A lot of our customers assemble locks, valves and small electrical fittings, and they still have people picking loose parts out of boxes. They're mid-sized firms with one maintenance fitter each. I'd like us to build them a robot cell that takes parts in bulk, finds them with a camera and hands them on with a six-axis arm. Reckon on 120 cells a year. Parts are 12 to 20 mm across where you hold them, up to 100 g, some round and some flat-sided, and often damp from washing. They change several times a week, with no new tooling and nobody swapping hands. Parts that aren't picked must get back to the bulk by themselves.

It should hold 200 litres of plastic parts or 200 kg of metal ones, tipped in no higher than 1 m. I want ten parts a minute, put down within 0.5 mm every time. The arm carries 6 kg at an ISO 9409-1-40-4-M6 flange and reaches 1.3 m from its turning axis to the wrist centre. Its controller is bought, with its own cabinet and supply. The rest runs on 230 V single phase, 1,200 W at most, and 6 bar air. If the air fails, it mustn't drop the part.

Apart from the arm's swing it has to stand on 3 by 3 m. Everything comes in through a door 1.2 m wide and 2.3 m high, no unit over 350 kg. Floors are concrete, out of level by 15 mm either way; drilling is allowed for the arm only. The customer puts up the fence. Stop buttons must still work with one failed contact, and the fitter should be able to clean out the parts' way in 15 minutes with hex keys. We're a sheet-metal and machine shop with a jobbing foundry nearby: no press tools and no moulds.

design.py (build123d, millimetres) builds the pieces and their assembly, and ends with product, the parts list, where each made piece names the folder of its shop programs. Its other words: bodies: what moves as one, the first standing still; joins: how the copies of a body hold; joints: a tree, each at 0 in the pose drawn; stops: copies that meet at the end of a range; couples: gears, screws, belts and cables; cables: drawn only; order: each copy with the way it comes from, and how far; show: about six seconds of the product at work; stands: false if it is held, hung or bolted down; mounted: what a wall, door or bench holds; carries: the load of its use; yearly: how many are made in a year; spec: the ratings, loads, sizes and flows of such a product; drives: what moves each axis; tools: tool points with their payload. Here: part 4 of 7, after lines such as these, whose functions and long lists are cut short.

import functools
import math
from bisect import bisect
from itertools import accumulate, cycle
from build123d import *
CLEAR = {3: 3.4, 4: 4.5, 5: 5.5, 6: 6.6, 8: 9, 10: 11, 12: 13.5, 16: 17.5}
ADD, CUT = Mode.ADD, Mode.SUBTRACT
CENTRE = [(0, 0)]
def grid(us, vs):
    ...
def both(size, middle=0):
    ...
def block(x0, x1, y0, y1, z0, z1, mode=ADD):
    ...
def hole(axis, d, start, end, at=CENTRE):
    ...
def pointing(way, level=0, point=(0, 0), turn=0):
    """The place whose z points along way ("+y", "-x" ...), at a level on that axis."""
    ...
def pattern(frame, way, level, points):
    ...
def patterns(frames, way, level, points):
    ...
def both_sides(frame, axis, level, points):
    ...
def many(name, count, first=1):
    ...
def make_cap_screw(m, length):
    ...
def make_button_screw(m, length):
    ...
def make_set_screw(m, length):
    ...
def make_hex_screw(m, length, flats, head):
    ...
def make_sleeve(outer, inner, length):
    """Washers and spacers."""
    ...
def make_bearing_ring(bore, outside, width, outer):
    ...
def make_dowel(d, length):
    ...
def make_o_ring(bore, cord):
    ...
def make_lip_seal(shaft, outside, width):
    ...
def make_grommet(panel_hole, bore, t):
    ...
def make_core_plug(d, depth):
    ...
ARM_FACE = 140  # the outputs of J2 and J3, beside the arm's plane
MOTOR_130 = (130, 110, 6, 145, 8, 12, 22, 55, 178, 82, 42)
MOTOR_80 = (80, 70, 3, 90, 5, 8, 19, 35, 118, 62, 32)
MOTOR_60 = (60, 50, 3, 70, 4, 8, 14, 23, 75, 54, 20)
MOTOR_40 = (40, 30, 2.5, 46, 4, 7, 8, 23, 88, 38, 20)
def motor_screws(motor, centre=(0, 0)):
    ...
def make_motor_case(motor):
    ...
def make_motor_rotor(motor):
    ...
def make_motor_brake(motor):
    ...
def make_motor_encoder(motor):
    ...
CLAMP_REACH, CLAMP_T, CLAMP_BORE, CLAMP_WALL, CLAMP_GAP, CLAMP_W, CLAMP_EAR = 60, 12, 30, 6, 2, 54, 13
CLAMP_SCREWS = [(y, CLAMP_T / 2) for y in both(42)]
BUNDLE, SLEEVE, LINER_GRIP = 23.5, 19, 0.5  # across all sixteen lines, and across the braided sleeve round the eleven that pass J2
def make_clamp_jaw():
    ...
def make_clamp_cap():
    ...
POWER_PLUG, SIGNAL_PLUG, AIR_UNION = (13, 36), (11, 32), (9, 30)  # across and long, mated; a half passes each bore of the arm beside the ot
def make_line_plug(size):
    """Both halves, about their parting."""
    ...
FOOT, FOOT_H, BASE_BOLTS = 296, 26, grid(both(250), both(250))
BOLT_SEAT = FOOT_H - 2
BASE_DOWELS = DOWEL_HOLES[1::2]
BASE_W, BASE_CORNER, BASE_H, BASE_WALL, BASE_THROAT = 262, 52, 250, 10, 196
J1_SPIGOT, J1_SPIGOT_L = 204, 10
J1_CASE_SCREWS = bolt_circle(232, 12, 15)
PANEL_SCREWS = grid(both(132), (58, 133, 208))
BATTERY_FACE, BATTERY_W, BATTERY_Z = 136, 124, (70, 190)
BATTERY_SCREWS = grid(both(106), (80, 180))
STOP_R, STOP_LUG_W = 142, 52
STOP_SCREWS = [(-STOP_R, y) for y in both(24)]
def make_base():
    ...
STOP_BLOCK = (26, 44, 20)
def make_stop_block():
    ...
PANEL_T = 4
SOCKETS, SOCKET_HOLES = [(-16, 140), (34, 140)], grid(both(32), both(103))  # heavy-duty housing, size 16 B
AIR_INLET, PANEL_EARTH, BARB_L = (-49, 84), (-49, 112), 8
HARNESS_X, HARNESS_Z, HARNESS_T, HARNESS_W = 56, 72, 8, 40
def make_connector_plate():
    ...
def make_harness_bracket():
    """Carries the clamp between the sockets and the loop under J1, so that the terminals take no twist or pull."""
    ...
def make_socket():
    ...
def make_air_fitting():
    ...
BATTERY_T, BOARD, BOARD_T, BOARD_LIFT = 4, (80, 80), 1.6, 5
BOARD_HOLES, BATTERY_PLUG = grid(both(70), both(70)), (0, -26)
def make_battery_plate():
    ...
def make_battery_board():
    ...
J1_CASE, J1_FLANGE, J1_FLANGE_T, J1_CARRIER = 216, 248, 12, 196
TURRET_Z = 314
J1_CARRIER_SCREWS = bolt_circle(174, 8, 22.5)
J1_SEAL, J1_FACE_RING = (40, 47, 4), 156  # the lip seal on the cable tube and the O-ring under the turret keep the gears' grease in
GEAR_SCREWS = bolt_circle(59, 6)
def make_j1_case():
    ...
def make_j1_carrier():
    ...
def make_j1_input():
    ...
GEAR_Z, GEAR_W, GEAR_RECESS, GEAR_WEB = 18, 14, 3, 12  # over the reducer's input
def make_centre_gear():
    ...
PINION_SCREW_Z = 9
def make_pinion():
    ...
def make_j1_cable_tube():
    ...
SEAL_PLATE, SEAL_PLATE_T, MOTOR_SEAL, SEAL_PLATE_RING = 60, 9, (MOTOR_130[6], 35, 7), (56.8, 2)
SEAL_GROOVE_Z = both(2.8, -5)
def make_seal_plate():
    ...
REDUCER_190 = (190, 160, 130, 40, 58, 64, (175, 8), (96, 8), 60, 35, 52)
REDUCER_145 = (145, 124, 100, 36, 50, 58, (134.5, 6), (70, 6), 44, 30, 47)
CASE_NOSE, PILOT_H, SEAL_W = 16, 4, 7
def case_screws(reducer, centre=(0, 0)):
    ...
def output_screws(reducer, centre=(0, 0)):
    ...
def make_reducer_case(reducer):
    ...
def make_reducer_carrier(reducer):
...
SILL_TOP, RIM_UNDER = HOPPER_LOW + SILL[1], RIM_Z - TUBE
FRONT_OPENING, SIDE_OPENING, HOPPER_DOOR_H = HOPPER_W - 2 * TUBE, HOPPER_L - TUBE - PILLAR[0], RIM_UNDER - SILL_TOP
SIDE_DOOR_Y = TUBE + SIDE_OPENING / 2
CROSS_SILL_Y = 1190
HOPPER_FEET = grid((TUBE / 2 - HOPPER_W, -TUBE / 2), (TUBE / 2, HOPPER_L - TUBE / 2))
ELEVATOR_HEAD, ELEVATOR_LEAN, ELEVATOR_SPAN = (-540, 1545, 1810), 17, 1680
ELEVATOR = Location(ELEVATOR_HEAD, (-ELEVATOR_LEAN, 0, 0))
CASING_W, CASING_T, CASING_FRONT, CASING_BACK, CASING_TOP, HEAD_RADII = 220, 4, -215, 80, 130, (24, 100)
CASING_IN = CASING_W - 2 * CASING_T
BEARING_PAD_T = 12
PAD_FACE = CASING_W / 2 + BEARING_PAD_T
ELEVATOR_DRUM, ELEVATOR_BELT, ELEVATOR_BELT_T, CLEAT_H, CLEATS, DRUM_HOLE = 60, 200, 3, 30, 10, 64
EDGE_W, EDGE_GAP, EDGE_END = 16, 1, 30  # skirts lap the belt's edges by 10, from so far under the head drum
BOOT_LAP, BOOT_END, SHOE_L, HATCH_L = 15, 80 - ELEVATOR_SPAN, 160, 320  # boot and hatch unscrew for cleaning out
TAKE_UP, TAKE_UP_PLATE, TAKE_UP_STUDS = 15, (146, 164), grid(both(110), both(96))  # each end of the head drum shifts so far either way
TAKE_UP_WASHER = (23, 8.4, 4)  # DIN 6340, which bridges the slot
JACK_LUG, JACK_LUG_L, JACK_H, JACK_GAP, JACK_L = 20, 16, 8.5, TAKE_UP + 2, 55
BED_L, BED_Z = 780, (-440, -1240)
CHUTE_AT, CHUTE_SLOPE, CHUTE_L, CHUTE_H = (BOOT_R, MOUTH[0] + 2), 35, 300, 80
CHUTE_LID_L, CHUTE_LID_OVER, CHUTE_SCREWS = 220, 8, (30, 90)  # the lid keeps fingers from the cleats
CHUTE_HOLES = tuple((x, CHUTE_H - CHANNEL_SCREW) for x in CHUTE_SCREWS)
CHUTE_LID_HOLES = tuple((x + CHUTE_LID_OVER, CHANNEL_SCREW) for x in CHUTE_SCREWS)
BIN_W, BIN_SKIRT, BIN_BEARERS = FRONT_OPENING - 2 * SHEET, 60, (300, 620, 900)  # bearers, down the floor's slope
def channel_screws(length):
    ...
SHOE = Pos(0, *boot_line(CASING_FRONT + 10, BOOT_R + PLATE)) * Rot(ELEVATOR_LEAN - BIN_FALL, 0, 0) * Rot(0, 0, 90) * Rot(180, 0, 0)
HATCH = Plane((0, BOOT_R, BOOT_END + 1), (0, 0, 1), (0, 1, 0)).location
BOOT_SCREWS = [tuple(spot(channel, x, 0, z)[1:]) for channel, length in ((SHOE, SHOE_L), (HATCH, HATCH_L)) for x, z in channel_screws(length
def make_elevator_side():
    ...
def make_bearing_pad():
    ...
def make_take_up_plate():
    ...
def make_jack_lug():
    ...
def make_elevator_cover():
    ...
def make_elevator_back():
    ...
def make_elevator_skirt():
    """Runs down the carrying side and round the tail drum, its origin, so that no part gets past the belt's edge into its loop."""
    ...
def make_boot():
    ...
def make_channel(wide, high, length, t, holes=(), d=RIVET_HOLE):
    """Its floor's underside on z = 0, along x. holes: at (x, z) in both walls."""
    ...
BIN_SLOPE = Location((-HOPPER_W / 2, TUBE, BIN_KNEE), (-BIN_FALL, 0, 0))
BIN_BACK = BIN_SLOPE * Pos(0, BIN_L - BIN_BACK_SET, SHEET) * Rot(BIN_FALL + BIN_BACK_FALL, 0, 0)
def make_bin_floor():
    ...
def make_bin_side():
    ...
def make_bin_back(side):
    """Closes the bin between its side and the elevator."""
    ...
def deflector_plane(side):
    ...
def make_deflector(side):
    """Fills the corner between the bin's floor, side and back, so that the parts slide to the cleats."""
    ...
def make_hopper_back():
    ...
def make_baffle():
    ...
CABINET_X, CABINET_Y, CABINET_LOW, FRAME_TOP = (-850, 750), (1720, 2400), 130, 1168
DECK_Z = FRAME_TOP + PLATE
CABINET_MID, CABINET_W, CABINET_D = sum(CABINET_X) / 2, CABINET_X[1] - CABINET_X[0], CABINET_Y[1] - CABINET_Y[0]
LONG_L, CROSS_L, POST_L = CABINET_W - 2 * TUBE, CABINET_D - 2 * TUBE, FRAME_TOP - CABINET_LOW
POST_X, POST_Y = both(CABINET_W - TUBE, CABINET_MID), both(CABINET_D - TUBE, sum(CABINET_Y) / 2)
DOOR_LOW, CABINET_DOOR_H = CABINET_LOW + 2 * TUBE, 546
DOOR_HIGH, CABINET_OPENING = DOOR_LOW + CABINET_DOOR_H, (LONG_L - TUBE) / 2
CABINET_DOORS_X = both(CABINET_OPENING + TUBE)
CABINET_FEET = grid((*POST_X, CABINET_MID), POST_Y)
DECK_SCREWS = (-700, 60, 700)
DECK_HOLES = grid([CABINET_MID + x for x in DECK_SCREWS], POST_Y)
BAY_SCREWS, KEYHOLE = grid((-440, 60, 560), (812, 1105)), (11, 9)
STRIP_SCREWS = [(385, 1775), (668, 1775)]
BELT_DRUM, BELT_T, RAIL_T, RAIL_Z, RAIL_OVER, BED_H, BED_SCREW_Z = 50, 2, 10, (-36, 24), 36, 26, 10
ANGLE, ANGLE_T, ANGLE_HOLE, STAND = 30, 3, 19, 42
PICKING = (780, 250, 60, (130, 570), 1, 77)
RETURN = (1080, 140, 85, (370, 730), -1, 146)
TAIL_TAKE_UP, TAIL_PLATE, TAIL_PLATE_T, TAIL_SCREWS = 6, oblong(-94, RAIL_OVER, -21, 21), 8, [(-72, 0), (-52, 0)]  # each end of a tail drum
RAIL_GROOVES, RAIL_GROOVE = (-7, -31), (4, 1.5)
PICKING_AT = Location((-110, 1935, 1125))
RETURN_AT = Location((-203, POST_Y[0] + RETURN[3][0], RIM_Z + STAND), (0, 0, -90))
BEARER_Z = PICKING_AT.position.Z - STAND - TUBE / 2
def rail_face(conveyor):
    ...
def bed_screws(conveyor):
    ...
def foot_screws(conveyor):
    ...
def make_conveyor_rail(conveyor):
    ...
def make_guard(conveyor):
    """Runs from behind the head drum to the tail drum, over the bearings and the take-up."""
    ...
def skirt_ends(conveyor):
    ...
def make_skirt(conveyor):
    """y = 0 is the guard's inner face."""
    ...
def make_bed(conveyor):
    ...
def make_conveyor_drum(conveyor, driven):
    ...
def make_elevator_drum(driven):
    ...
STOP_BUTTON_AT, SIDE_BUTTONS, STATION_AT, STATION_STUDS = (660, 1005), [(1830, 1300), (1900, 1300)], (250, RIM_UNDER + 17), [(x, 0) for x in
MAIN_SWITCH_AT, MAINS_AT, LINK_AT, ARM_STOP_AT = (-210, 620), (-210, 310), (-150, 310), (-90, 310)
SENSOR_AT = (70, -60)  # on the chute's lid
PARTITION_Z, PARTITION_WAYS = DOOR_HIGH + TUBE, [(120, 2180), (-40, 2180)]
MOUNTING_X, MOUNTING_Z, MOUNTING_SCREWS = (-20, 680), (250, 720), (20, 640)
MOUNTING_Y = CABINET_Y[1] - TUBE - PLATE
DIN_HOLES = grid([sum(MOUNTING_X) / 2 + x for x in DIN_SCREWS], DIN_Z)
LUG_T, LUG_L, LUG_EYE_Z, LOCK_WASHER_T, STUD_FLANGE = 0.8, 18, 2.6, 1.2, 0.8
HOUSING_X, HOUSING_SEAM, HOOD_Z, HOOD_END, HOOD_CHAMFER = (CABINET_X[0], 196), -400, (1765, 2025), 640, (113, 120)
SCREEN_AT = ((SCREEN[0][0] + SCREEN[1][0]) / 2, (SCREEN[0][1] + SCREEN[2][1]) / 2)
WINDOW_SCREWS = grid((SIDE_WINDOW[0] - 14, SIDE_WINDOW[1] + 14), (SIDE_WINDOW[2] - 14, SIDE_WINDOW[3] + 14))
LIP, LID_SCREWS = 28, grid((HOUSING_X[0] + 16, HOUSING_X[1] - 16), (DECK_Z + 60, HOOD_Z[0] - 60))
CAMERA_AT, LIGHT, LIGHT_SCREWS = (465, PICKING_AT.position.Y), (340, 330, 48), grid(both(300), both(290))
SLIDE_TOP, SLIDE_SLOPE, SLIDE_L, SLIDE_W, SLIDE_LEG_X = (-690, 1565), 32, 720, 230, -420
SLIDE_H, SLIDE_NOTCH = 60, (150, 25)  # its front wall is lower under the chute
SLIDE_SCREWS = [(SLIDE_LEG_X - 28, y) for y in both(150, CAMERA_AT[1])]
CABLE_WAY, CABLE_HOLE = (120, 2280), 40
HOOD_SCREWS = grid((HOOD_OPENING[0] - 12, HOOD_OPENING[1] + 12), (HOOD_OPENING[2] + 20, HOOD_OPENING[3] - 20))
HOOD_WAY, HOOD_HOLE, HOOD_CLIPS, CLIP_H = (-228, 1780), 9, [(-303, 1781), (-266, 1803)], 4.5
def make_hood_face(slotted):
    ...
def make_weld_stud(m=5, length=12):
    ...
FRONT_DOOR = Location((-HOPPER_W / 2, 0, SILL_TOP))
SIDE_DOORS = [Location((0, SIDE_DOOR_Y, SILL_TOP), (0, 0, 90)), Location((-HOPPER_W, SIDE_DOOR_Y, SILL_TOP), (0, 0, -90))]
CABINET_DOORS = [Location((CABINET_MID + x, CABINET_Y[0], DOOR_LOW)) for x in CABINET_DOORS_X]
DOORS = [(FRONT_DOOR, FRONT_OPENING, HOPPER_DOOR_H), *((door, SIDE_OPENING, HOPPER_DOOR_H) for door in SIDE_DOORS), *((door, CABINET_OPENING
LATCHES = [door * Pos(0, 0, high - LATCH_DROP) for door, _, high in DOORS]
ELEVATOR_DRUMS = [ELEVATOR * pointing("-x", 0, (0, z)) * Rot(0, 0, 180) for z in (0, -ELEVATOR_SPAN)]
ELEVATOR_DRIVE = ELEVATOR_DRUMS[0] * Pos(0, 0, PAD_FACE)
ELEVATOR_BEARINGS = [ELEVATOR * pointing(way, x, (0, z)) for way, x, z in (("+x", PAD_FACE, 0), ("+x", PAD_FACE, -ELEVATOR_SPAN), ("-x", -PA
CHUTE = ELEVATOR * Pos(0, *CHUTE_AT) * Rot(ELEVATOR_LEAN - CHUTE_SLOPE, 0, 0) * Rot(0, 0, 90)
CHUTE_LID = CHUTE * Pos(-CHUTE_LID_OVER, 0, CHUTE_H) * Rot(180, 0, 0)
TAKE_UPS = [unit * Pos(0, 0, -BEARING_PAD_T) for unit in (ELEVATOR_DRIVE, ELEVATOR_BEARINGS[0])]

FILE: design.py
JACKS = [plate * pointing("-y", -TAKE_UP_PLATE[1] / 2, (0, JACK_H)) for plate in TAKE_UPS]
CONVEYORS = [(PICKING_AT, PICKING), (RETURN_AT, RETURN)]
DRUMS = [[frame * Pos(x, 0, 0) * Rot(90, 0, 0) * Rot(0, 90 + 90 * c[4], 0) for x in (0, c[0])] for frame, c in CONVEYORS]
BELT_DRIVES = [drums[0] * Pos(0, 0, rail_face(c)) for drums, (_, c) in zip(DRUMS, CONVEYORS)]
BELT_MOTORS = [BELT_DRIVES[0], BELT_DRIVES[1] * Rot(0, 0, 180)]
TAILS = [place for frame, c in CONVEYORS for place in both_sides(frame, "y", rail_face(c), [(c[0], 0)])]
SKIRTS = [frame * Location((sum(skirt_ends(c)) / 2, side * rail_face(c), 0), (0, 0, 90 + 90 * side)) for frame, c in CONVEYORS for side in (-1, 1)]
BELT_BEARINGS = [drums[k] * Rot(0, turn, 0) * Pos(0, 0, rail_face(c) + k * TAIL_PLATE_T) for drums, (_, c) in zip(DRUMS, CONVEYORS) for k, turn in ((0, 180), (1, 180), (1, 0))]
CONVEYOR_FEET = [frame * Location((x, side * rail_face(c), -STAND), (0, 0, 90 - 90 * side)) for frame, c in CONVEYORS for side in (1, -1) for x in c[3]]
MONITOR_AT = Pos(SCREEN_AT[0], CABINET_Y[0] + PLATE, SCREEN_AT[1])
LIGHT_AT = Pos(*CAMERA_AT, HOOD_Z[0])
HOOD_TOP = Pos(0, sum(CABINET_Y) / 2, HOOD_Z[1])

CLIPS = [pointing("-y", CABINET_Y[0], point, turn) for point, turn in zip(HOOD_CLIPS, (90, -31))]
SENSOR = CHUTE_LID * pointing("-z", 0, SENSOR_AT)
STATION = pointing("-x", -HOPPER_W, STATION_AT)
CELL = Location()
BACK = Pos(0, CABINET_Y[1] + SHEET, 0)
BUTTONS = [BACK * pointing("+y", 0, STOP_BUTTON_AT), *pattern(CELL, "-x", HOUSING_X[0], SIDE_BUTTONS)]
MAIN_SWITCH = BACK * pointing("-y", -SHEET, MAIN_SWITCH_AT)


DOOR_PINS = [door * Pos(x, DOOR_PIN_Y, 0) for door, opening, _ in DOORS for x in door_pins(opening)]
KEEPERS = [door * pointing("-z", high, (0, KEEPER_Y)) for door, _, high in DOORS]
LATCH_EYES = [latch * pointing("+y", LATCH_BACK) for latch in LATCHES]
# A stud on each part that is bolted or hung over paint; its lug points along y
EARTH_STUDS = {"Mounting plate-1": pointing("-y", MOUNTING_Y, (300, 262)), "Plate rail-1": pointing("-y", MOUNTING_Y + PLATE, (-100, MOUNTING_Z[0])),
               "Cabinet door-1": CABINET_DOORS[0] * pointing("+y", SHEET, (300, 120)), "Cabinet door-2": CABINET_DOORS[1] * pointing("+y", SHEET, (-300, 120)), "Deck-1": pointing("-z", FRAME_TOP, (200, CABLE_WAY[1])),
               "Elevator side-1": ELEVATOR * pointing("-x", -CASING_W / 2, (-110, -130)), "Connector plate-1": PANEL * pointing("-z", 0, PANEL_EARTH, 180)}
EARTH_LUGS = [stud * Pos(0, 0, STUD_FLANGE) for stud in EARTH_STUDS.values()]
TURRET_LUG = TURRET * pointing("+z", STEP_Z, TURRET_EARTH, 90)
ARM_LUG = UPPER * pointing("+y", HUB_SEAT, turn=90)


def held_in(hosts, places):
    """Pairs each place with the copy that it lies in; the hosts repeat."""
    return list(zip(cycle(hosts), places))


RIVET_NUTS = [
    *held_in(["Front sill-1"] * 2 + ["Side sill-1"] * 2 + ["Side sill-2"] * 2 + ["Door sill-1"] * 4, DOOR_PINS),
    *held_in(["Front rim-1", *many("Side rim", 2), "Door head-1", "Door head-1"], KEEPERS),
    *held_in(many("Belt bearer", 2) * 2 + ["Tunnel sill-1", "Rear rim-1"] * 2, [foot * Pos(0, ANGLE_HOLE, 0) for foot in CONVEYOR_FEET]),
    *held_in(["Cabinet back-1"], pattern(BACK, "+y", 0, BAY_SCREWS)),
    *held_in(many("Deck rail", 2), pattern(CELL, "+z", FRAME_TOP, DECK_HOLES)),
    *held_in(many("Plate rail", 2), pattern(CELL, "-y", MOUNTING_Y + PLATE, grid(MOUNTING_SCREWS, MOUNTING_Z))),
    *held_in(["Mounting plate-1"], pattern(CELL, "-y", MOUNTING_Y, DIN_HOLES)),
    *held_in(["Housing left-1"] * 2 + ["Monitor panel-1"] * 2, pattern(CELL, "+y", CABINET_Y[1], LID_SCREWS)),
    *held_in(["Monitor panel-1"], pattern(CELL, "+x", HOUSING_X[1], WINDOW_SCREWS)),
    *held_in(["Hood floor-1"], pattern(LIGHT_AT, "-z", 0, LIGHT_SCREWS)),
    *held_in(["Deck-1"], pattern(CELL, "+z", DECK_Z, SLIDE_SCREWS + STRIP_SCREWS)),
    *(nut for name, (frame, c) in zip(("Picking", "Return"), CONVEYORS) for way, side in (("-y", -1), ("+y", 1))
      for nut in held_in([f"{name} bed-1"], pattern(frame, way, side * (rail_face(c) - RAIL_T), bed_screws(c)))),
    *held_in(["Boot shoe-1"] * 2 + ["Elevator hatch-1"] * 2, both_sides(ELEVATOR, "x", CASING_IN / 2, BOOT_SCREWS)),
    *held_in(["Chute lid-1"], both_sides(CHUTE, "y", CASING_IN / 2 - SHEET, CHUTE_HOLES)),
    *held_in(["Hood top-1"], pattern(HOOD_TOP, "+z", 0, HOOD_SCREWS)),
]


def pin_holes(opening, middle=0):
    return tuple((middle + x, DOOR_PIN_Y - TUBE / 2) for x in door_pins(opening))


def keeper_holes(*xs):
    return tuple((x, KEEPER_Y - TUBE / 2) for x in xs)


def return_holes(middle, way):
    return tuple((way * (RETURN_AT.position.X + x - middle), 0) for x in foot_screws(RETURN))


# ================================================================ pieces that share a form
def make_shoulder_cap():
    return make_hub_cap(HUBS[0])


def make_elbow_cap():
    return make_hub_cap(HUBS[1])


def make_j5_motor_plate():
    return make_motor_plate(MOTOR_60)


def make_j6_motor_plate():
    return make_motor_plate(MOTOR_40)


def make_pedestal_leg():
    return make_tube(LEG, LEG_L)


def make_pedestal_rail():
    return make_tube(LEG, RAIL_L)


def make_pedestal_brace():
    return make_tube(LOW_RAIL, RAIL_L)


def make_hopper_post():
    return make_tube(SQUARE, RIM_UNDER - HOPPER_LOW)


def make_hopper_pillar():
    return make_tube(PILLAR, RIM_UNDER - HOPPER_LOW)


def make_front_sill():
    return make_tube(SILL, FRONT_OPENING, top=pin_holes(FRONT_OPENING))


def make_side_sill():
    return make_tube(SILL, SIDE_OPENING, top=pin_holes(SIDE_OPENING))


def make_cross_sill():
    return make_tube(SILL, FRONT_OPENING)


def make_front_rim():
    return make_tube(SQUARE, HOPPER_W, under=keeper_holes(0), mitred=True)


def make_side_rim():
    return make_tube(SQUARE, HOPPER_L, under=keeper_holes(*both(HOPPER_L - 2 * SIDE_DOOR_Y)), mitred=True)


def make_rear_rim():
    return make_tube(SQUARE, HOPPER_W, top=return_holes(-HOPPER_W / 2, -1), mitred=True)


def make_bin_bearer():
    return make_tube(SQUARE, BIN_W)


def make_right_deflector():
    return make_deflector(1)


def make_left_deflector():
    return make_deflector(-1)


def make_right_bin_back():
    return make_bin_back(1)


def make_left_bin_back():
    return make_bin_back(-1)


def make_boot_shoe():
    return make_channel(CASING_IN, BED_H, SHOE_L, PLATE, channel_screws(SHOE_L))


def make_elevator_hatch():
    return make_channel(CASING_IN, BED_H, HATCH_L, PLATE, channel_screws(HATCH_L))


def make_chute_lid():
    with BuildPart() as lid:
        add(make_channel(CASING_IN - 2 * SHEET, BED_H, CHUTE_LID_L, SHEET, CHUTE_LID_HOLES))
        hole("z", 12.5, 0, SHEET, [SENSOR_AT])
    return lid.part


def make_elevator_bed():
    return make_channel(CASING_IN, BED_H, BED_L, PLATE)


def make_discharge_chute():
    return make_channel(CASING_IN, CHUTE_H, CHUTE_L, SHEET, CHUTE_HOLES, CLEAR[5])


def make_elevator_head_drum():
    return make_elevator_drum(True)


def make_elevator_tail_drum():
    return make_elevator_drum(False)


def make_cabinet_post():
    return make_tube(SQUARE, POST_L)


def make_long_rail():
    with BuildPart() as rail:
        add(make_tube(SQUARE, LONG_L))
        hole("z", STUD_HOLE, 0, -TUBE / 2)
    return rail.part


def make_door_sill():
    return make_tube(SQUARE, LONG_L, top=sum((pin_holes(CABINET_OPENING, x) for x in CABINET_DOORS_X), ()))


def make_door_head():
    return make_tube(SQUARE, LONG_L, under=keeper_holes(*CABINET_DOORS_X))


def make_mullion():
    return make_tube(SQUARE, CABINET_DOOR_H)


def make_tunnel_sill():
    return make_tube(SQUARE, LONG_L, top=return_holes(CABINET_MID, 1))


def make_plate_rail():
    return make_tube(SQUARE, LONG_L, side=tuple((x - CABINET_MID, 0) for x in MOUNTING_SCREWS))


def make_deck_rail():
    return make_tube(SQUARE, LONG_L, top=tuple((x, 0) for x in DECK_SCREWS))


def make_cross_rail():
    return make_tube(SQUARE, CROSS_L)


def make_belt_bearer():
    return make_tube(SQUARE, CROSS_L, top=tuple((CAMERA_AT[1] + y - sum(POST_Y) / 2, 0) for y in foot_screws(PICKING)))


def make_front_door():
    return make_door(FRONT_OPENING, HOPPER_DOOR_H)


def make_side_door():
    return make_door(SIDE_OPENING, HOPPER_DOOR_H)


def make_cabinet_door():
    return make_door(CABINET_OPENING, CABINET_DOOR_H)


def make_picking_rail():
    return make_conveyor_rail(PICKING)


def make_picking_bed():
    return make_bed(PICKING)


def make_picking_guard():
    return make_guard(PICKING)


def make_picking_head_drum():
    return make_conveyor_drum(PICKING, True)


def make_picking_tail_drum():
    return make_conveyor_drum(PICKING, False)


def make_return_rail():
    with BuildPart() as rail:
        add(make_conveyor_rail(RETURN))
        for y, z in grid(both(RAIL_T), RAIL_GROOVES):
            block(-RAIL_OVER, RETURN[0] + RAIL_OVER, *both(2 * RAIL_GROOVE[1], y), *both(RAIL_GROOVE[0], z), CUT)
    return rail.part


def make_picking_skirt():
    return make_skirt(PICKING)


def make_return_skirt():
    return make_skirt(RETURN)


def make_return_bed():
    return make_bed(RETURN)


def make_return_guard():
    return make_guard(RETURN)


def make_return_head_drum():
    return make_conveyor_drum(RETURN, True)


def make_return_tail_drum():
    return make_conveyor_drum(RETURN, False)


def make_hood_beam():
    return make_tube(SILL, HOOD_END - CABINET_X[0] - 40)


def make_hood_front():
    return make_hood_face(True)


def make_hood_back():
    return make_hood_face(False)


def make_feed_slide():
    with BuildPart() as slide:
        add(make_channel(SLIDE_W, SLIDE_H, SLIDE_L, SHEET))
        block(0, SLIDE_NOTCH[0], -SLIDE_W / 2, 0, SLIDE_NOTCH[1], SLIDE_H, CUT)
    return slide.part


def copies(piece, places):
    return [place * piece for place in places]


if __name__ == "__main__":
    assembly = Compound(children=[
        # base
        BASE * make_base(),  # Base-1
        *copies(make_cap_screw(16, 45), pattern(BASE, "+z", BOLT_SEAT + 3, BASE_BOLTS)),  # Base bolt
        *copies(make_sleeve(30, 17, 3), pattern(BASE, "+z", BOLT_SEAT, BASE_BOLTS)),  # Base washer
        *copies(make_dowel(8, 30), pattern(BASE, "+z", -16, BASE_DOWELS)),  # Base dowel
        BASE * Pos(-STOP_R, 0, BASE_H) * make_stop_block(),  # Stop block-1
        *copies(make_cap_screw(8, 25), pattern(BASE, "+z", BASE_H + STOP_BLOCK[2] - 8, STOP_SCREWS)),  # Stop block screw
        PANEL * make_connector_plate(),  # Connector plate-1
        *copies(make_cap_screw(5, 10), pattern(PANEL, "+z", PANEL_T, PANEL_SCREWS)),  # Connector plate screw
        PANEL * Pos(*SOCKETS[0], PANEL_T) * make_socket(),  # Power socket-1
        PANEL * Pos(*SOCKETS[1], PANEL_T) * make_socket(),  # Signal socket-1
        *copies(make_cap_screw(4, 8), pattern(PANEL, "+z", PANEL_T + 4, [(x + u, y + v) for x, y in SOCKETS for u, v in SOCKET_HOLES])),  # Socket screw
        PANEL * Pos(*AIR_INLET, PANEL_T) * make_air_fitting(),  # Air fitting-1
        BASE * Pos(0, 0, HARNESS_Z) * make_harness_bracket(),  # Harness bracket-1
        *copies(make_clamp_jaw(), CLAMPS),  # Clamp jaw
        *copies(make_cap_screw(8, 20), [clamp * Pos(0, 0, CLAMP_T) for clamp in CLAMPS]),  # Clamp jaw screw
        *copies(make_clamp_cap(), CLAMPS),  # Clamp cap
        *copies(make_cap_screw(5, 25), patterns(CLAMPS, "+x", CLAMP_REACH + CLAMP_EAR, CLAMP_SCREWS)),  # Clamp cap screw
        *copies(make_sleeve(CLAMP_BORE + LINER_GRIP, BUNDLE - LINER_GRIP, CLAMP_T), LINERS[:2]),  # Harness liner
        *copies(make_sleeve(CLAMP_BORE + LINER_GRIP, SLEEVE - LINER_GRIP, CLAMP_T), LINERS[2:]),  # Sleeve liner
        *copies(make_line_plug(POWER_PLUG), POWER_PLUGS),  # Power plug
        *copies(make_line_plug(SIGNAL_PLUG), SIGNAL_PLUGS),  # Signal plug
        FORE_PLUGS[5] * make_line_plug(AIR_UNION),  # Air union-1
        BATTERY * make_battery_plate(),  # Battery plate-1
        *copies(make_cap_screw(4, 10), pattern(BASE, "+y", BATTERY_FACE + BATTERY_T, BATTERY_SCREWS)),  # Battery plate screw
        *copies(make_sleeve(6, 3.2, BOARD_LIFT), pattern(BATTERY, "+z", BATTERY_T, BOARD_HOLES)),  # Board spacer
        BATTERY * Pos(0, 0, BATTERY_T + BOARD_LIFT) * make_battery_board(),  # Battery board-1
        *copies(make_cap_screw(3, 10), pattern(BATTERY, "+z", BATTERY_T + BOARD_LIFT + BOARD_T, BOARD_HOLES)),  # Board screw

        # J1
        BASE * Pos(0, 0, BASE_H) * make_j1_case(),  # J1 reducer case-1
        TURRET * Pos(0, 0, BASE_H) * make_j1_carrier(),  # J1 reducer carrier-1
        TURRET * Pos(0, 0, BASE_H) * make_j1_input(),  # J1 reducer input-1
        BASE * Pos(0, 0, BASE_H - 5) * make_o_ring(J1_SPIGOT - 3.2, 2),  # J1 O-ring-1
        *copies(make_cap_screw(8, 25), pattern(BASE, "+z", BASE_H + J1_FLANGE_T, J1_CASE_SCREWS)),  # J1 case screw
        J1_GEAR * make_centre_gear(),  # Centre gear-1
        J1_GEAR * make_lip_seal(*J1_SEAL),  # J1 shaft seal-1
        TURRET * Pos(0, 0, TURRET_Z - 0.5) * make_o_ring(J1_FACE_RING, 2),  # J1 face O-ring-1
        *copies(make_cap_screw(5, 20), pattern(J1_GEAR, "+z", GEAR_WEB, GEAR_SCREWS)),  # Centre gear screw
        TURRET * make_turret(),  # Turret-1
        *copies(make_cap_screw(10, 90), pattern(TURRET, "-z", BASE_H - J1_SPIGOT_L, J1_CARRIER_SCREWS)),  # J1 carrier screw
        TURRET * Pos(0, 0, J1_TUBE_Z) * make_j1_cable_tube(),  # J1 cable tube-1
        J1_SEAL_PLATE * make_seal_plate(),  # J1 seal plate-1
        J1_SEAL_PLATE * pointing("-z", MOTOR_SEAL[2] - SEAL_PLATE_T) * make_lip_seal(*MOTOR_SEAL),  # J1 motor seal-1
        J1_SEAL_PLATE * Pos(0, 0, sum(SEAL_GROOVE_Z) / 2) * make_o_ring(*SEAL_PLATE_RING),  # Seal plate O-ring-1
        J1_MOTOR * make_motor_case(MOTOR_130),  # J1 motor-1
        J1_MOTOR * make_motor_brake(MOTOR_130),  # J1 brake-1
        J1_MOTOR * make_motor_encoder(MOTOR_130),  # J1 encoder-1
        J1_ROTOR * make_motor_rotor(MOTOR_130),  # J1 rotor-1
        J1_PINION * make_pinion(),  # Pinion-1
        J1_PINION * pointing("+y", MOTOR_130[6] / 2 + 6, (0, PINION_SCREW_Z)) * make_set_screw(5, 6),  # Pinion set screw-1
        *copies(make_cap_screw(8, 25), pattern(J1_MOTOR, "-z", -MOTOR_130[5], motor_screws(MOTOR_130))),  # J1 motor screw
        TURRET * Pos(*PIN_AT, PIN_Z) * make_stop_pin(),  # Stop pin-1
        TURRET * Pos(*PIN_AT, PIN_Z - PIN_L) * make_sleeve(PIN_D, PIN_TIP, PIN_BUFFER_L),  # Pin buffer-1
        TURRET * Pos(*PIN_AT, PIN_HEAD_Z) * make_cap_screw(8, 20),  # Stop pin screw-1
        TURRET * pointing("+y", CHEEK_Y[0], CHEEK_WAY) * make_grommet(CHEEK_HOLE, 25, CHEEK_Y[1] - CHEEK_Y[0]),  # Cheek grommet-1
        *copies(make_grease_plug(), GREASE_PLUGS),  # Grease plug
        TURRET * Pos(*BREATHER_AT, BREATHER_Z) * make_breather(),  # Breather-1

        # J2
        J2_CASE * make_reducer_case(REDUCER_190),  # J2 reducer case-1
        J2_OUTPUT * make_reducer_carrier(REDUCER_190),  # J2 reducer carrier-1
        J2_MOTOR * make_input_gear(MOTOR_130, REDUCER_190),  # J2 input gear-1
        J2_MOTOR * Pos(0, 0, MOTOR_130[7] + 8) * make_cap_screw(6, 20),  # J2 input gear screw-1
        J2_CASE * Pos(0, 0, -REDUCER_190[3] - 7) * make_o_ring(REDUCER_190[1] - 3.2, 2),  # J2 O-ring-1
        J2_MOTOR * Pos(0, 0, MOTOR_130[2] + 3) * make_lip_seal(*REDUCER_190[9:], SEAL_W),  # J2 shaft seal-1
        *copies(make_cap_screw(8, 35), pattern(J2_CASE, "+z", -CASE_NOSE, case_screws(REDUCER_190))),  # J2 case screw
        J2_MOTOR * make_motor_case(MOTOR_130),  # J2 motor-1
        J2_MOTOR * make_motor_brake(MOTOR_130),  # J2 brake-1
        J2_MOTOR * make_motor_encoder(MOTOR_130),  # J2 encoder-1
        J2_MOTOR * make_motor_rotor(MOTOR_130),  # J2 rotor-1
        *copies(make_cap_screw(8, 25), pattern(J2_MOTOR, "-z", -MOTOR_130[5], motor_screws(MOTOR_130))),  # J2 motor screw
        *copies(make_cap_screw(10, 30), pattern(J2_OUTPUT, "+z", HUB_SEAT - ARM_FACE, output_screws(REDUCER_190))),  # J2 output screw
        *copies(make_stop_pad(), STOP_PADS),  # J2 stop pad

        # upper arm
        UPPER * make_upper_arm(),  # Upper arm-1
        *copies(make_core_plug(CORE_PLUG + 0.04, ARM_WALL), pattern(UPPER, "-y", ARM_Y[0] + ARM_WALL, CORE_HOLES)),  # Core plug
        *copies(make_buffer(), pattern(UPPER, "-y", ARM_FACE, ARM_STOPS)),  # Buffer
        *copies(make_cap_screw(8, 30), pattern(UPPER, "-y", ARM_FACE - BUFFER_GRIP, ARM_STOPS)),  # Buffer screw
        HUB_CAPS[0] * make_shoulder_cap(),  # Shoulder cap-1
        HUB_CAPS[1] * make_elbow_cap(),  # Elbow cap-1
        *copies(make_button_screw(4, 8), [place for cap, hub in zip(HUB_CAPS, HUBS) for place in pattern(cap, "+z", CAP_T, cap_screws(hub))]),  # Hub cap screw
        *copies(make_grommet(CAP_HOLE, CAP_BORE, CAP_T), HUB_CAPS),  # Grommet

        # J3
        ELBOW * make_elbow_housing(),  # Elbow housing-1
        J3_CASE * make_reducer_case(REDUCER_145),  # J3 reducer case-1
        J3_OUTPUT * make_reducer_carrier(REDUCER_145),  # J3 reducer carrier-1
        J3_MOTOR * make_input_gear(MOTOR_80, REDUCER_145),  # J3 input gear-1
        J3_MOTOR * Pos(0, 0, MOTOR_80[7] + 8) * make_cap_screw(6, 20),  # J3 input gear screw-1
        J3_CASE * Pos(0, 0, -REDUCER_145[3] - 7) * make_o_ring(REDUCER_145[1] - 3.2, 2),  # J3 O-ring-1
        J3_MOTOR * Pos(0, 0, MOTOR_80[2] + 3) * make_lip_seal(*REDUCER_145[9:], SEAL_W),  # J3 shaft seal-1
        *copies(make_cap_screw(6, 30), pattern(J3_CASE, "+z", -CASE_NOSE, case_screws(REDUCER_145))),  # J3 case screw
        J3_MOTOR * make_motor_case(MOTOR_80),  # J3 motor-1
        J3_MOTOR * make_motor_brake(MOTOR_80),  # J3 brake-1
        J3_MOTOR * make_motor_encoder(MOTOR_80),  # J3 encoder-1
        J3_MOTOR * make_motor_rotor(MOTOR_80),  # J3 rotor-1
        *copies(make_cap_screw(5, 16), pattern(J3_MOTOR, "-z", -MOTOR_80[5], motor_screws(MOTOR_80))),  # J3 motor screw
        *copies(make_cap_screw(10, 30), pattern(J3_OUTPUT, "+z", HUB_SEAT - ARM_FACE, output_screws(REDUCER_145))),  # J3 output screw
        *copies(make_buffer(), pattern(ELBOW, "+y", ELBOW_BUFFER_Y, J3_STOPS)),  # Buffer
        *copies(make_cap_screw(8, 30), pattern(ELBOW, "+y", ELBOW_BUFFER_Y + BUFFER_GRIP, J3_STOPS)),  # Buffer screw
        *copies(make_pillar(8, 13, PILLAR_L, 12), PILLARS),  # Harness pillar
        ELBOW * make_junction_cover(),  # Junction cover-1
        *copies(make_cap_screw(4, 30), pattern(ELBOW, "+y", ELBOW_WEB_Y[1], JUNCTION_SCREWS)),  # Junction cover screw
        ELBOW * pointing("+y", ELBOW_WEB_Y[0], WEB_WAY) * make_grommet(LEAD_HOLE, 12, ELBOW_WEB_Y[1] - ELBOW_WEB_Y[0]),  # Web grommet-1
        ELBOW * pointing("-y", JUNCTION_Y + JUNCTION_WALL, JUNCTION_WAY) * make_grommet(LEAD_HOLE, 12, JUNCTION_WALL),  # Junction grommet-1
        ELBOW * pointing("+y", HOUSING_WALL_Y[0], HOUSING_WAY) * make_grommet(TRUNK_HOLE, 22, HOUSING_WALL_Y[1] - HOUSING_WALL_Y[0]),  # Housing grommet-1

        # J4
        J4_UNIT_AT * make_wave_housing(J4_UNIT),  # J4 reducer housing-1
        J4_UNIT_AT * make_wave_output(J4_UNIT, J4_PILOT, 5, J4_OUTPUT_SCREWS),  # J4 flexspline-1
        J4_UNIT_AT * make_wave_generator(J4_UNIT, -J4_PLATE_Z - PLATE_T - 0.5, 40),  # J4 wave generator-1
        *copies(make_cap_screw(4, 20), pattern(J4_UNIT_AT, "-z", J4_FACE - J4_SCREW_SEAT, J4_CASE_SCREWS)),  # J4 case screw
        J4_UNIT_AT * make_j4_cable_tube(),  # J4 cable tube-1
        J4_UNIT_AT * pointing("-z", J4_TUBE_END - 1) * make_sleeve(J4_TUBE_BORE + LINER_GRIP, *J4_BUSH),  # J4 cable bush-1
        J4_WHEEL * make_pulley(J4_PULLEY, 34),  # J4 pulley-1

        on_flat(J4_WHEEL, 34, pulley_screw(34)) * make_set_screw(4, 5),  # Pulley set screw-1
        *copies(make_pillar(4, 7, J4_POST_L, 8), pattern(J4_UNIT_AT, "-z", -J4_UNIT[5], J4_POSTS)),  # J4 post
        J4_UNIT_AT * Pos(0, 0, J4_PLATE_Z) * make_j4_motor_plate(),  # J4 motor plate-1
        *copies(make_cap_screw(4, 12), pattern(J4_UNIT_AT, "-z", J4_PLATE_Z, J4_POSTS)),  # J4 plate screw
        J4_MOTOR * make_motor_case(MOTOR_60),  # J4 motor-1
        J4_MOTOR * make_motor_brake(MOTOR_60),  # J4 brake-1
        J4_MOTOR * make_motor_encoder(MOTOR_60),  # J4 encoder-1
        J4_MOTOR * make_motor_rotor(MOTOR_60),  # J4 rotor-1
        *copies(make_button_screw(4, 10), pattern(J4_MOTOR, "+z", PLATE_T, motor_screws(MOTOR_60))),  # J4 motor screw
        J4_MOTOR * ON_SHAFT * make_pulley(SMALL_PULLEY, 14),  # Motor pulley-1
        on_flat(J4_MOTOR * ON_SHAFT, 14, pulley_screw(14)) * make_set_screw(4, 5),  # Pulley set screw-2
        J4_WHEEL * Pos(0, 0, BELT_AT) * Rot(0, 0, 90) * make_toothed_belt(J4_PULLEY, J4_SPAN),  # J4 belt-1
        REAR_COVER * make_rear_cover(),  # Rear cover-1
        *copies(make_button_screw(4, 12), pattern(ELBOW, "+x", HOUSING_REAR + REAR_COVER_T, REAR_SCREWS)),  # Rear cover screw

        # forearm
        FORE * make_forearm(),  # Forearm-1
        *copies(make_cap_screw(5, 18), pattern(FORE, "-x", ROOT_SEAT, J4_OUTPUT_SCREWS)),  # J4 output screw
        FORE * pointing("+x", FORK_DEPTH) * make_rubber_plug(FORK_PLUG),  # Fork plug-1
        FORE * pointing("-y", ROOT_WINDOW_Y, ROOT_WINDOW_AT) * make_rubber_plug(ROOT_WINDOW),  # Root plug-1
        FORE * pointing("-x", FORK_DEPTH + 7, AIR_WAY) * make_grommet(AIR_HOLE, 9, 7),  # Fork grommet-1
        *copies(make_forearm_cover(), (FORE, FORE * Rot(180, 0, 0))),  # Forearm cover
        *copies(make_cap_screw(4, 12), pattern(FORE, "+y", COVER_SEAT, COVER_SCREWS) + pattern(FORE, "-y", -COVER_SEAT, COVER_SCREWS)),  # Forearm cover screw
        J5_MOTOR * Rot(0, 0, -90) * make_motor_case(MOTOR_60),  # J5 motor-1
        J5_MOTOR * Rot(0, 0, -90) * make_motor_brake(MOTOR_60),  # J5 brake-1
        J5_MOTOR * Rot(0, 0, -90) * make_motor_encoder(MOTOR_60),  # J5 encoder-1
        J5_MOTOR * make_motor_rotor(MOTOR_60),  # J5 rotor-1
        J5_MOTOR * make_j5_motor_plate(),  # J5 motor plate-1
        *copies(make_button_screw(4, 10), pattern(J5_MOTOR, "+z", PLATE_T, motor_screws(MOTOR_60))),  # J5 motor screw
        *copies(make_button_screw(4, 10), pattern(J5_MOTOR, "+z", PLATE_T, plate_screws(MOTOR_60))),  # J5 plate screw
        J6_MOTOR * make_motor_case(MOTOR_40),  # J6 motor-1
        J6_MOTOR * make_motor_brake(MOTOR_40),  # J6 brake-1
        J6_MOTOR * make_motor_encoder(MOTOR_40),  # J6 encoder-1
        J6_MOTOR * make_motor_rotor(MOTOR_40),  # J6 rotor-1
        J6_MOTOR * make_j6_motor_plate(),  # J6 motor plate-1
        *copies(make_button_screw(4, 10), pattern(J6_MOTOR, "+z", PLATE_T, motor_screws(MOTOR_40))),  # J6 motor screw
        *copies(make_button_screw(4, 10), pattern(J6_MOTOR, "+z", PLATE_T, plate_screws(MOTOR_40))),  # J6 plate screw
        J5_MOTOR * ON_SHAFT * make_pulley(SMALL_PULLEY, 14),  # Motor pulley-2
        on_flat(J5_MOTOR * ON_SHAFT, 14, pulley_screw(14)) * make_set_screw(4, 5),  # Pulley set screw-3
        J5_WHEEL * make_pulley(SMALL_PULLEY, 8, False),  # J5 pulley-1
        J5_UNIT_AT * pointing("-z", J5_BEARINGS[1]) * make_sleeve(BEARING_SHOULDER, 8.1, PULLEY_Y + PULLEY_HUB - WRIST_HALF + J5_BEARINGS[1]),  # J5 pulley shim-1
        on_flat(J5_WHEEL, 8, pulley_screw(8)) * make_set_screw(4, 5),  # Pulley set screw-4
        J6_MOTOR * ON_SHAFT * make_pulley(SMALL_PULLEY, 8),  # Wrist pulley-1
        on_flat(J6_MOTOR * ON_SHAFT, 8, pulley_screw(8)) * make_set_screw(4, 5),  # Pulley set screw-5
        J6_WHEEL * make_pulley(SMALL_PULLEY, 8),  # Wrist pulley-2
        on_flat(J6_WHEEL, 8, pulley_screw(8)) * make_set_screw(4, 5),  # Pulley set screw-6
        FORE * pointing("+y", PULLEY_Y + BELT_AT) * make_toothed_belt(SMALL_PULLEY, J5_SPAN),  # J5 belt-1
        FORE * pointing("-y", -PULLEY_Y - BELT_AT) * make_toothed_belt(SMALL_PULLEY, J6_SPAN),  # J6 belt-1

        # wrist
        J5_UNIT_AT * make_j5_housing(),  # J5 reducer housing-1
        WRIST * pointing("-y", WRIST_HALF) * make_j5_output(),  # J5 flexspline-1
        J5_UNIT_AT * make_j5_generator(),  # J5 wave generator-1
        *copies(make_bearing_ring(*SHAFT_BEARING, True), [J5_UNIT_AT * Pos(0, 0, z) for z in J5_BEARINGS]),  # J5 bearing outer ring
        *copies(make_bearing_ring(*SHAFT_BEARING, False), [J5_UNIT_AT * Pos(0, 0, z) for z in J5_BEARINGS]),  # J5 bearing inner ring
        *copies(make_cap_screw(3, 12), pattern(J5_UNIT_AT, "-z", -WRIST_UNIT[4], WRIST_CASE_SCREWS)),  # J5 case screw
        WRIST * make_wrist_body(),  # Wrist body-1
        *copies(make_cap_screw(4, 16), pattern(WRIST, "-y", WRIST_FLOOR, J5_OUTPUT_SCREWS)),  # J5 output screw
        TRUNNION * make_trunnion(),  # Trunnion-1
        *copies(make_cap_screw(3, 16), pattern(TRUNNION, "+z", TRUNNION_HEADS, TRUNNION_SCREWS)),  # Trunnion screw
        TRUNNION * Pos(0, 0, 4) * make_bearing_ring(*WRIST_BEARING, True),  # Wrist bearing outer ring-1
        TRUNNION * Pos(0, 0, 4) * make_bearing_ring(*WRIST_BEARING, False),  # Wrist bearing inner ring-1
        *copies(make_bearing_ring(*SHAFT_BEARING, True), [TRUNNION * Pos(0, 0, z) for z in (-TRUNNION_IN, BEARING_OUT - SHAFT_BEARING[2])] + [WRIST * Pos(0, 0, z) for z in J6_BEARINGS]),  # Shaft bearing outer ring
        *copies(make_bearing_ring(*SHAFT_BEARING, False), [TRUNNION * Pos(0, 0, z) for z in (-TRUNNION_IN, BEARING_OUT - SHAFT_BEARING[2])] + [WRIST * Pos(0, 0, z) for z in J6_BEARINGS]),  # Shaft bearing inner ring
        CROSS_SHAFT * Pos(0, 0, PULLEY_Y - 0.5) * make_sleeve(11, 8.1, 0.5),  # Shaft washer-1
        CROSS_SHAFT * make_cross_shaft(),  # Cross shaft-1
        CROSS_SHAFT * make_mitre_gear(),  # Mitre gear-1
        on_flat(CROSS_SHAFT, 8, MITRE_SCREW_Z) * make_set_screw(4, 5),  # Mitre set screw-1
        WRIST * make_j6_bearing_sleeve(),  # J6 bearing sleeve-1
        J6_MITRE * make_j6_shaft(),  # J6 shaft-1
        J6_MITRE * make_mitre_gear(),  # Mitre gear-2
        on_flat(J6_MITRE, 8, MITRE_SCREW_Z) * make_set_screw(4, 5),  # Mitre set screw-2
        J6_UNIT_AT * make_wave_housing(J6_UNIT),  # J6 reducer housing-1
        J6_UNIT_AT * make_wave_output(WRIST_UNIT, WRIST_PILOT, 4, J6_OUTPUT_SCREWS),  # J6 flexspline-1
        J6_MITRE * Pos(0, 0, J6_FACE) * make_j6_generator(),  # J6 wave generator-1
        J6_UNIT_AT * Pos(0, 0, J6_RECESS[1]) * make_sleeve(*J6_WASHER),  # J6 generator washer-1
        J6_UNIT_AT * Pos(0, 0, J6_RECESS[1] + J6_WASHER[2]) * make_button_screw(4, 10),  # J6 generator screw-1
        *copies(make_cap_screw(3, 12), pattern(J6_UNIT_AT, "+z", -WRIST_UNIT[3], [point for point in WRIST_CASE_SCREWS if point not in STATOR_SCREWS])),  # J6 case screw
        WRIST_CLIP * make_wrist_clip(),  # Wrist clip-1
        WRIST_CLIP * Pos(0, 0, WRIST_CLIP_H) * make_cap_screw(3, 16),  # Wrist clip screw-1
        TOOL * make_tool_flange(),  # Tool flange-1
        *copies(make_cap_screw(4, 10), pattern(TOOL, "+z", TOOL_HEADS, J6_OUTPUT_SCREWS)),  # Tool flange screw

        # double gripper
        TOOL * make_swivel_rotor(),  # Swivel rotor-1
        TOOL * make_swivel_stator(),  # Swivel stator-1
        *copies(make_cap_screw(3, 45), pattern(TOOL, "+z", STATOR_Z[1], STATOR_SCREWS)),  # Stator screw
        SWIVEL_FACE * make_centring_ring(),  # Centring ring-1
        *copies(make_dowel(6, 14), patterns((TOOL, SWIVEL_FACE), "+z", -8, [TOOL_DOWEL])),  # Tool dowel
        HAND * make_gripper_bracket(),  # Gripper bracket-1
        *copies(make_cap_screw(6, 40), pattern(SWIVEL_FACE, "+z", BRACKET_WALL, TOOL_SCREWS)),  # Bracket screw
        GRIPPER_AT * make_parallel_gripper(),  # Parallel gripper-1
        *copies(make_cap_screw(5, 35), pattern(GRIPPER_AT, "+z", 26, GRIPPER_SCREWS) + pattern(CHUCK_AT, "+z", 26, CHUCK_SCREWS)),  # Gripper screw
        CHUCK_AT * make_chuck(),  # Centric gripper-1
        *copies(make_jaw(), JAWS[:2]),  # Parallel jaw
        *copies(make_jaw(), JAWS[2:]),  # Centric jaw
        *copies(make_finger(), [jaw * Pos(0, 0, JAW_RISE) for jaw in JAWS]),  # Finger
        *copies(make_cap_screw(3, 12), [place for jaw in JAWS for place in pattern(jaw, "+z", JAW_RISE + FINGER_FOOT, FINGER_SCREWS)]),  # Finger screw
        MANIFOLD_AT * make_manifold(),  # Gripper valves-1
        *copies(make_cap_screw(4, 25), pattern(MANIFOLD_AT, "+z", MANIFOLD_H, MANIFOLD_SCREWS)),  # Valve screw

        # pedestal
        *copies(make_pedestal_leg(), [PEDESTAL * upright(x, y, SOLE_T + LEG_L / 2) for x, y in grid(both(2 * LEG_AT), both(2 * LEG_AT))]),  # Pedestal leg
        *copies(make_pedestal_rail(), [PEDESTAL * Rot(0, 0, 90 * k) * Pos(0, LEG_AT, SOLE_T + LEG_L - LEG[1] / 2) for k in range(4)]),  # Pedestal rail
        *copies(make_pedestal_brace(), [PEDESTAL * Rot(0, 0, 90 * k) * Pos(0, LEG_AT, LOW_RAIL_Z) for k in range(4)]),  # Pedestal brace
        BASE * Pos(0, 0, -TOP_T) * make_top_plate(),  # Top plate-1
        *copies(make_sole_plate(), [PEDESTAL * Rot(0, 0, turn) * Pos(LEG_AT, y, 0) for turn, y in grid((0, 180), both(2 * LEG_AT))]),  # Sole plate

        # hopper
        *copies(make_hopper_post(), [upright(x, TUBE / 2, (RIM_UNDER + HOPPER_LOW) / 2) for x in both(HOPPER_W - TUBE, -HOPPER_W / 2)]),  # Hopper post
        *copies(make_hopper_pillar(), [upright(x, HOPPER_L - PILLAR[0] / 2, (RIM_UNDER + HOPPER_LOW) / 2) for x in both(HOPPER_W - TUBE, -HOPPER_W / 2)]),  # Hopper pillar
        FRONT_DOOR * Pos(0, TUBE / 2, -SILL[1] / 2) * make_front_sill(),  # Front sill-1
        *copies(make_side_sill(), [door * Pos(0, TUBE / 2, -SILL[1] / 2) for door in SIDE_DOORS]),  # Side sill
        *copies(make_cross_sill(), [Pos(-HOPPER_W / 2, y, SILL_TOP - SILL[1] / 2) for y in (CROSS_SILL_Y, HOPPER_L - TUBE / 2)]),  # Cross sill
        Pos(-HOPPER_W / 2, TUBE / 2, RIM_Z - TUBE / 2) * make_front_rim(),  # Front rim-1
        *copies(make_side_rim(), [along_y(way * (HOPPER_W - TUBE) / 2 - HOPPER_W / 2, HOPPER_L / 2, RIM_Z - TUBE / 2, way) for way in (1, -1)]),  # Side rim
        Location((-HOPPER_W / 2, HOPPER_L - TUBE / 2, RIM_Z - TUBE / 2), (0, 0, 180)) * make_rear_rim(),  # Rear rim-1
        Pos(0, HOPPER_L, 0) * make_hopper_back(),  # Hopper back-1
        *copies(make_foot_pad(), [Pos(x, y, low - FOOT_PAD_T) for feet, low in ((HOPPER_FEET, HOPPER_LOW), (CABINET_FEET, CABINET_LOW)) for x, y in feet]),  # Foot pad
        *copies(make_levelling_foot(), [Pos(x, y, 0) for x, y in HOPPER_FEET + CABINET_FEET]),  # Levelling foot
        *copies(make_nut(16, 24, 8), [Pos(x, y, low - FOOT_PAD_T - 8) for feet, low in ((HOPPER_FEET, HOPPER_LOW), (CABINET_FEET, CABINET_LOW)) for x, y in feet]),  # Lock nut
        Pos(-HOPPER_W / 2, 0, 0) * make_bin_floor(),  # Bin floor-1
        *copies(make_bin_side(), [Pos(x, 0, 0) for x in both(BIN_W + SHEET, -HOPPER_W / 2)]),  # Bin side
        *copies(make_bin_bearer(), [BIN_SLOPE * Pos(0, y, -TUBE / 2) for y in BIN_BEARERS]),  # Bin bearer
        BIN_BACK * make_right_bin_back(),  # Right bin back-1
        BIN_BACK * make_left_bin_back(),  # Left bin back-1
        deflector_plane(1).location * make_right_deflector(),  # Right deflector-1
        deflector_plane(-1).location * make_left_deflector(),  # Left deflector-1
        Pos(-HOPPER_W / 2, 0, 0) * make_baffle(),  # Baffle-1

        # elevator
        *copies(make_elevator_side(), [ELEVATOR * Pos(x, 0, 0) for x in both(CASING_W - CASING_T)]),  # Elevator side
        *copies(make_bearing_pad(), [unit * Pos(0, 0, -BEARING_PAD_T) for unit in ELEVATOR_BEARINGS[1:]]),  # Bearing pad
        *copies(make_take_up_plate(), TAKE_UPS),  # Take-up plate
        *copies(make_weld_stud(8, 25), patterns(TAKE_UPS, "+z", 0, TAKE_UP_STUDS)),  # Take-up stud
        *copies(make_sleeve(*TAKE_UP_WASHER), patterns(TAKE_UPS, "+z", BEARING_PAD_T, TAKE_UP_STUDS)),  # Take-up washer
        *copies(make_nut(8, 13, 6.8), patterns(TAKE_UPS, "+z", BEARING_PAD_T + TAKE_UP_WASHER[2], TAKE_UP_STUDS)),  # Take-up nut
        *copies(make_jack_lug(), patterns(JACKS, "+z", JACK_GAP, CENTRE)),  # Jack lug
        *copies(make_hex_screw(8, JACK_L, 13, 5.3), patterns(JACKS, "+z", JACK_L, CENTRE)),  # Jack screw
        *copies(make_nut(8, 13, 6.8), patterns(JACKS, "+z", JACK_GAP + JACK_LUG_L, CENTRE)),  # Jack nut
        ELEVATOR * make_elevator_cover(),  # Elevator cover-1
        ELEVATOR * make_elevator_back(),  # Elevator back-1
        *copies(make_elevator_skirt(), [ELEVATOR * Pos(x, 0, -ELEVATOR_SPAN) for x in both(CASING_IN - EDGE_W)]),  # Elevator skirt
        ELEVATOR * make_boot(),  # Boot-1
        ELEVATOR * SHOE * make_boot_shoe(),  # Boot shoe-1
        ELEVATOR * HATCH * make_elevator_hatch(),  # Elevator hatch-1
        *copies(make_cap_screw(5, 16), both_sides(ELEVATOR, "x", CASING_W / 2, BOOT_SCREWS)),  # Boot screw
        *copies(make_elevator_bed(), [ELEVATOR * Pos(0, -ELEVATOR_DRUM / 2, z - BED_L / 2) * Rot(-90, 0, 0) * Rot(0, 0, -90) for z in BED_Z]),  # Elevator bed
        CHUTE * make_discharge_chute(),  # Discharge chute-1
        CHUTE_LID * make_chute_lid(),  # Chute lid-1
        *copies(make_button_screw(5, 12), both_sides(CHUTE, "y", CASING_IN / 2, CHUTE_HOLES)),  # Chute lid screw
        ELEVATOR_DRUMS[0] * make_elevator_head_drum(),  # Elevator head drum-1
        ELEVATOR_DRUMS[1] * make_elevator_tail_drum(),  # Elevator tail drum-1
        ELEVATOR_DRUMS[0] * Rot(0, 0, -90) * make_flat_belt(ELEVATOR_DRUM, ELEVATOR_SPAN, ELEVATOR_BELT, ELEVATOR_BELT_T, CLEATS),  # Elevator belt-1
        *copies(make_bearing_housing(LARGE_DRIVE), ELEVATOR_BEARINGS),  # Elevator bearing
        *copies(make_bearing_insert(LARGE_DRIVE), ELEVATOR_BEARINGS),  # Elevator bearing insert
        *copies(make_set_screw(4, 5), [unit * pointing("+x", LARGE_DRIVE[0] / 2 + 5, collar_screw(LARGE_DRIVE)) for unit in ELEVATOR_BEARINGS]),  # Collar screw
        ELEVATOR_DRIVE * make_gearmotor(LARGE_DRIVE),  # Elevator gearmotor-1
        ELEVATOR_DRIVE * make_gearmotor_output(LARGE_DRIVE),  # Elevator worm wheel-1
        ELEVATOR_DRUMS[0] * Pos(0, 0, key_middle(LARGE_DRIVE, PAD_FACE)) * make_key(LARGE_DRIVE),  # Elevator key-1
        *copies(make_sleeve(20, 10.5, 2), patterns([*ELEVATOR_BEARINGS, ELEVATOR_DRIVE], "+z", LARGE_DRIVE[3], ears(LARGE_DRIVE))),  # Elevator washer
        *copies(make_cap_screw(10, 25), patterns([*ELEVATOR_BEARINGS, ELEVATOR_DRIVE], "+z", LARGE_DRIVE[3] + 2, ears(LARGE_DRIVE))),  # Elevator screw

        # cabinet frame
        *copies(make_cabinet_post(), [upright(x, y, CABINET_LOW + POST_L / 2) for y, x in grid(POST_Y, POST_X)]),  # Cabinet post
        *copies(make_long_rail(), [Pos(CABINET_MID, y, z) for z, y in [*grid((CABINET_LOW + TUBE / 2, BEARER_Z), POST_Y), (PARTITION_Z - TUBE / 2, POST_Y[1])]]),  # Long rail
        Pos(CABINET_MID, POST_Y[0], DOOR_LOW - TUBE / 2) * make_door_sill(),  # Door sill-1
        Pos(CABINET_MID, POST_Y[0], DOOR_HIGH + TUBE / 2) * make_door_head(),  # Door head-1
        upright(CABINET_MID, POST_Y[0], DOOR_LOW + CABINET_DOOR_H / 2) * make_mullion(),  # Mullion-1
        Pos(CABINET_MID, POST_Y[0], RIM_Z - TUBE / 2) * make_tunnel_sill(),  # Tunnel sill-1
        *copies(make_plate_rail(), [Pos(CABINET_MID, POST_Y[1], z) for z in MOUNTING_Z]),  # Plate rail
        *copies(make_deck_rail(), [Pos(CABINET_MID, y, FRAME_TOP - TUBE / 2) for y in POST_Y]),  # Deck rail
